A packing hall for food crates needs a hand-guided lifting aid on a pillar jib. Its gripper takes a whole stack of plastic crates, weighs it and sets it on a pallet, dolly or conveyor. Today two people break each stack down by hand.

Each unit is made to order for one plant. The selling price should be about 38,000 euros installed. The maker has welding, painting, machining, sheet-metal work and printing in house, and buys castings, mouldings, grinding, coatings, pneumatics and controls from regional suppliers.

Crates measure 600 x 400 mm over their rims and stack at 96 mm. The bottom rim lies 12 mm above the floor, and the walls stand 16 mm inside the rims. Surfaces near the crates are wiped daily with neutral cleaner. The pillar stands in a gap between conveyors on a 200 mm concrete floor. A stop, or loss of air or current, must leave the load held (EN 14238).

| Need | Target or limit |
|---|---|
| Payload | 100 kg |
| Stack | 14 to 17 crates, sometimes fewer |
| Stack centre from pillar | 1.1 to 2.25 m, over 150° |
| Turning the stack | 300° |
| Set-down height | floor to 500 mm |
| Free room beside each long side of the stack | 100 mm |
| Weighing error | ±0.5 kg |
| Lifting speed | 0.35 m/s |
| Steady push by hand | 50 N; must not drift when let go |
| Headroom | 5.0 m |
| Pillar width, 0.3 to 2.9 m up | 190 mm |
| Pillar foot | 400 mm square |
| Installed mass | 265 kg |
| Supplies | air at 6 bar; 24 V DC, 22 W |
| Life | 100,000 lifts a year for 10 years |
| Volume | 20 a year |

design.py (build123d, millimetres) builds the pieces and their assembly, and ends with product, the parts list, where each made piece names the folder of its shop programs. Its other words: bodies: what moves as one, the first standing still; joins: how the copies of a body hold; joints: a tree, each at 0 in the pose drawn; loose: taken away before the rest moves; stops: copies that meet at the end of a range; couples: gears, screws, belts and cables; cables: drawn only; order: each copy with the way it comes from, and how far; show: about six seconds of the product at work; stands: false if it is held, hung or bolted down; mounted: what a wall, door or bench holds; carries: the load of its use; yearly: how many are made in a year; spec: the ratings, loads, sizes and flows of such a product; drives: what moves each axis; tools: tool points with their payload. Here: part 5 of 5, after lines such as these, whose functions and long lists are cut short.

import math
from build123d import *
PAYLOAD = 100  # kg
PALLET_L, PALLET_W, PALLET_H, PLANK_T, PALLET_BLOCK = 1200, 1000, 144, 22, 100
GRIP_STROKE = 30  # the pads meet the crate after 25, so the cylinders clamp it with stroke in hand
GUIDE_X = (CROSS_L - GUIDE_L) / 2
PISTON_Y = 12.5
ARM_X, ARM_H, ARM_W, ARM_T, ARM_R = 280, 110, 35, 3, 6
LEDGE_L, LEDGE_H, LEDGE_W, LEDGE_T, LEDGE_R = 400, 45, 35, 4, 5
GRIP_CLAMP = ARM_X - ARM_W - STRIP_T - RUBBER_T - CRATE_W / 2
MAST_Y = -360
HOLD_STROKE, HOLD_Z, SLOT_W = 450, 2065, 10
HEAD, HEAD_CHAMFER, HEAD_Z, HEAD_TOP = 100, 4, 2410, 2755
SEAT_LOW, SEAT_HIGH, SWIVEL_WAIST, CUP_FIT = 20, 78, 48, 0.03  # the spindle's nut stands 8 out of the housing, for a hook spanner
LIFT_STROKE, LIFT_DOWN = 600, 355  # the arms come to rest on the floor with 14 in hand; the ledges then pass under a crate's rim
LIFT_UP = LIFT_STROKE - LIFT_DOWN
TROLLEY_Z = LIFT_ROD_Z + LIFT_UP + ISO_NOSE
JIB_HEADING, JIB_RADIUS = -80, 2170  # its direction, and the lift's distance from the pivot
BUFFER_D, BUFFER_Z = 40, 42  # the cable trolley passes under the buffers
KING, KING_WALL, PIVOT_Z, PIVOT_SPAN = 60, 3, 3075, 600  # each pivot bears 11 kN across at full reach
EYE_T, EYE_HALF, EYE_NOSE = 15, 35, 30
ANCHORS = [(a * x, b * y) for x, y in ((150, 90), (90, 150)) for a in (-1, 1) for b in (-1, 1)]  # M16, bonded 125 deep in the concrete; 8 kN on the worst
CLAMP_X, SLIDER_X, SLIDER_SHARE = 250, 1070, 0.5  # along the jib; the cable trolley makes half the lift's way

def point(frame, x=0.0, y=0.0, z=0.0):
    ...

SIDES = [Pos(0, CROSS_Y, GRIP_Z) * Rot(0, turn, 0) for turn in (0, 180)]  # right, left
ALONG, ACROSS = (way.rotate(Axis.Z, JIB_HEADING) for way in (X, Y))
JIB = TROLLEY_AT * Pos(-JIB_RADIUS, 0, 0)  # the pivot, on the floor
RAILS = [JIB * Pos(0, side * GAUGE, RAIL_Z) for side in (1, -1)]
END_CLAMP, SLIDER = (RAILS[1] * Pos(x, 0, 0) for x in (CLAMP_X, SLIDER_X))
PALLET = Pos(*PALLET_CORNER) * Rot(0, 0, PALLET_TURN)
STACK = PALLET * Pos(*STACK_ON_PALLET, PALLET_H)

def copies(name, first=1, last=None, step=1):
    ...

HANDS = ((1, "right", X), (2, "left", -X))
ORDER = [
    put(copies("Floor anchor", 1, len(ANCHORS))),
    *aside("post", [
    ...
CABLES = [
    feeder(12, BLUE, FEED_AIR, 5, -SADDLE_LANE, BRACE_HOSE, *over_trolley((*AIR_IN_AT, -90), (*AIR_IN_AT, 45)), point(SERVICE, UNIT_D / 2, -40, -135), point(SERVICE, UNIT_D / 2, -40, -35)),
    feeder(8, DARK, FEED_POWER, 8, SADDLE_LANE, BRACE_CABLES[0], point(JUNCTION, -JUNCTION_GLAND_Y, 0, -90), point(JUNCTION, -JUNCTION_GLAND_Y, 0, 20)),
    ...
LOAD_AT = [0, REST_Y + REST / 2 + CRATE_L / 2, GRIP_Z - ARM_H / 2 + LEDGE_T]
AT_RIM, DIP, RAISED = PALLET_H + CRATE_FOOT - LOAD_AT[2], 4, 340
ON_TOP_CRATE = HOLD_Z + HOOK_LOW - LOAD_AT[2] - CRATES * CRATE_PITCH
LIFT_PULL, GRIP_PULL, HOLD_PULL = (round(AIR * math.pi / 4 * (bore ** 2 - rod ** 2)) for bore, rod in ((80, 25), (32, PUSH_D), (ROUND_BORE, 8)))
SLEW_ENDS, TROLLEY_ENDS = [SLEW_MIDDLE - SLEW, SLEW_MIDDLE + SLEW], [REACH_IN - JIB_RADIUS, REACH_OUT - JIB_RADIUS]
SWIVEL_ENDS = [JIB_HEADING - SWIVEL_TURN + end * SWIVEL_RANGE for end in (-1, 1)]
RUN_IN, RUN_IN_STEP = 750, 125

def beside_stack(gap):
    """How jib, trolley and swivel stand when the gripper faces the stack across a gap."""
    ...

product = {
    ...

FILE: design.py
    "joints": [
        # Jib, trolley and swivel are pushed by hand and stay where their friction leaves them; wheels and rollers are drawn without their turning
        {"name": "slew", "type": "hinge", "on": "post", "moves": "jib", "at": list(point(JIB, 0, 0, PIVOT_Z + EYE_T / 2)), "axis": [0, 0, 1], "range": SLEW_ENDS},
        {"name": "trolley", "type": "slide", "on": "jib", "moves": "trolley", "at": list(point(RAILS[0], JIB_RADIUS, 0, BUFFER_Z)), "axis": list(ALONG), "range": TROLLEY_ENDS},
        {"name": "lift", "type": "slide", "on": "trolley", "moves": "lift", "at": [0, 0, TROLLEY_Z], "axis": [0, 0, 1], "range": [-LIFT_DOWN, LIFT_UP]},
        {"name": "swivel", "type": "hinge", "on": "lift", "moves": "tool", "at": [0, 0, HEAD_TOP + (SEAT_LOW + SEAT_HIGH) / 2], "axis": [0, 0, 1], "range": SWIVEL_ENDS},
        *({"name": f"{hand} grip", "type": "slide", "on": "tool", "moves": f"{hand} arm", "at": list(point(SIDES[k - 1], GUIDE_X, PISTON_Y)), "axis": list(-out), "range": [0, GRIP_STROKE]} for k, hand, out in HANDS),
        {"name": "hold-down", "type": "slide", "on": "tool", "moves": "hold-down", "at": [0, MAST_Y, HOLD_Z], "axis": [0, 0, -1], "range": [0, HOLD_STROKE]},
        {"name": "festoon", "type": "slide", "on": "jib", "moves": "festoon", "at": list(SLIDER.position), "axis": list(ALONG), "range": [SLIDER_SHARE * end for end in TROLLEY_ENDS]},
        {"name": "pallet", "type": "slide", "on": "post", "moves": "pallet", "at": list(PALLET.position), "axis": [-1, 0, 0], "range": [0, PALLET_W / 2], "loose": True},
        {"name": "stack", "type": "slide", "on": "pallet", "moves": "stack", "at": list(STACK.position), "axis": [0, 0, 1], "range": [0, LIFT_STROKE], "loose": True},
    ],
    "couples": [{"follows": "festoon", "drive": "trolley", "ratio": SLIDER_SHARE, "cable": True}],
    "stops": [  # head and lift guide are sized for a run-in at 0.8 m/s
        *({"joint": "slew", "at": end, "between": [f"Slew bumper-{k}", "Jib post-1"]} for end, k in zip(SLEW_ENDS, (2, 1))),
        *({"joint": "trolley", "at": end, "between": [f"Wheel carrier-{3 - k}", f"Rail buffer-{k}"]} for k, end in enumerate(TROLLEY_ENDS, 1)),
        *({"joint": "swivel", "at": end, "between": ["Swivel lug-1", "Swivel buffer-1"]} for end in SWIVEL_ENDS),
        *({"joint": "lift", "at": end, "between": ["Lift piston-1", "Lift cylinder-1"]} for end in (-LIFT_DOWN, LIFT_UP)),
        *({"joint": f"{hand} grip", "at": end, "between": [f"Grip piston-{k}", f"Grip cylinder-{k}"]} for k, hand, _ in HANDS for end in (0, GRIP_STROKE)),
        *({"joint": "hold-down", "at": end, "between": ["Hold-down piston-1", "Hold-down cylinder-1"]} for end in (0, HOLD_STROKE)),
    ],
    "drives": [  # each cylinder's pull at 6 bar; the seals take about 5% of it
        {"joint": "lift", "by": ["Lift cylinder-1", "Lift piston-1"], "rated": LIFT_PULL, "peak": LIFT_PULL, "speed": 400, "brake": True},
        *({"joint": f"{hand} grip", "by": [f"Grip cylinder-{k}", f"Grip piston-{k}"], "rated": GRIP_PULL, "peak": GRIP_PULL, "speed": 50} for k, hand, _ in HANDS),
        {"joint": "hold-down", "by": ["Hold-down cylinder-1", "Hold-down piston-1"], "rated": HOLD_PULL, "peak": HOLD_PULL, "speed": 200},
    ],
    "tools": [{"on": f"Ledge-{k}", "at": list(Vector(LOAD_AT) + out * (ARM_X - ARM_W - LEDGE_W + 5)), "payload_kg": PAYLOAD / 2} for k, _, out in HANDS],
    "carries": [{"on": ["Ledge-1", "Ledge-2"], "newtons": 10 * PAYLOAD}],
    "cables": CABLES,
    "order": ORDER,
    "show": [
        {"move": beside_stack(RUN_IN), "seconds": 1.6},
        {"move": {"lift": AT_RIM - DIP}, "seconds": 0.6},
        *({"move": beside_stack(gap), "seconds": 0.2, "steady": True} for gap in range(RUN_IN - RUN_IN_STEP, -1, -RUN_IN_STEP)),
        {"move": {"right grip": GRIP_CLAMP, "left grip": GRIP_CLAMP, "hold-down": ON_TOP_CRATE - DIP}, "seconds": 1.1},
        {"move": {"lift": AT_RIM, "hold-down": ON_TOP_CRATE}, "seconds": 0.1},
        {"move": {"lift": AT_RIM + RAISED, "stack": RAISED}, "seconds": 1.2},
        {"move": {"lift": AT_RIM, "stack": 0}, "seconds": 1.2},
        {"move": {"lift": AT_RIM - DIP, "hold-down": ON_TOP_CRATE - DIP}, "seconds": 0.1},
        {"move": {"right grip": 0, "left grip": 0, "hold-down": 0}, "seconds": 1.1},
    ],
    "stands": False,
    "mounted": ["Base plate-1", *copies("Floor anchor", 1, len(ANCHORS))],
    "spec": {"grams": 265000, "volts": 24, "watts": 22},  # the watts are those of controls, valves and sensors: 6 bar of air does the work
}
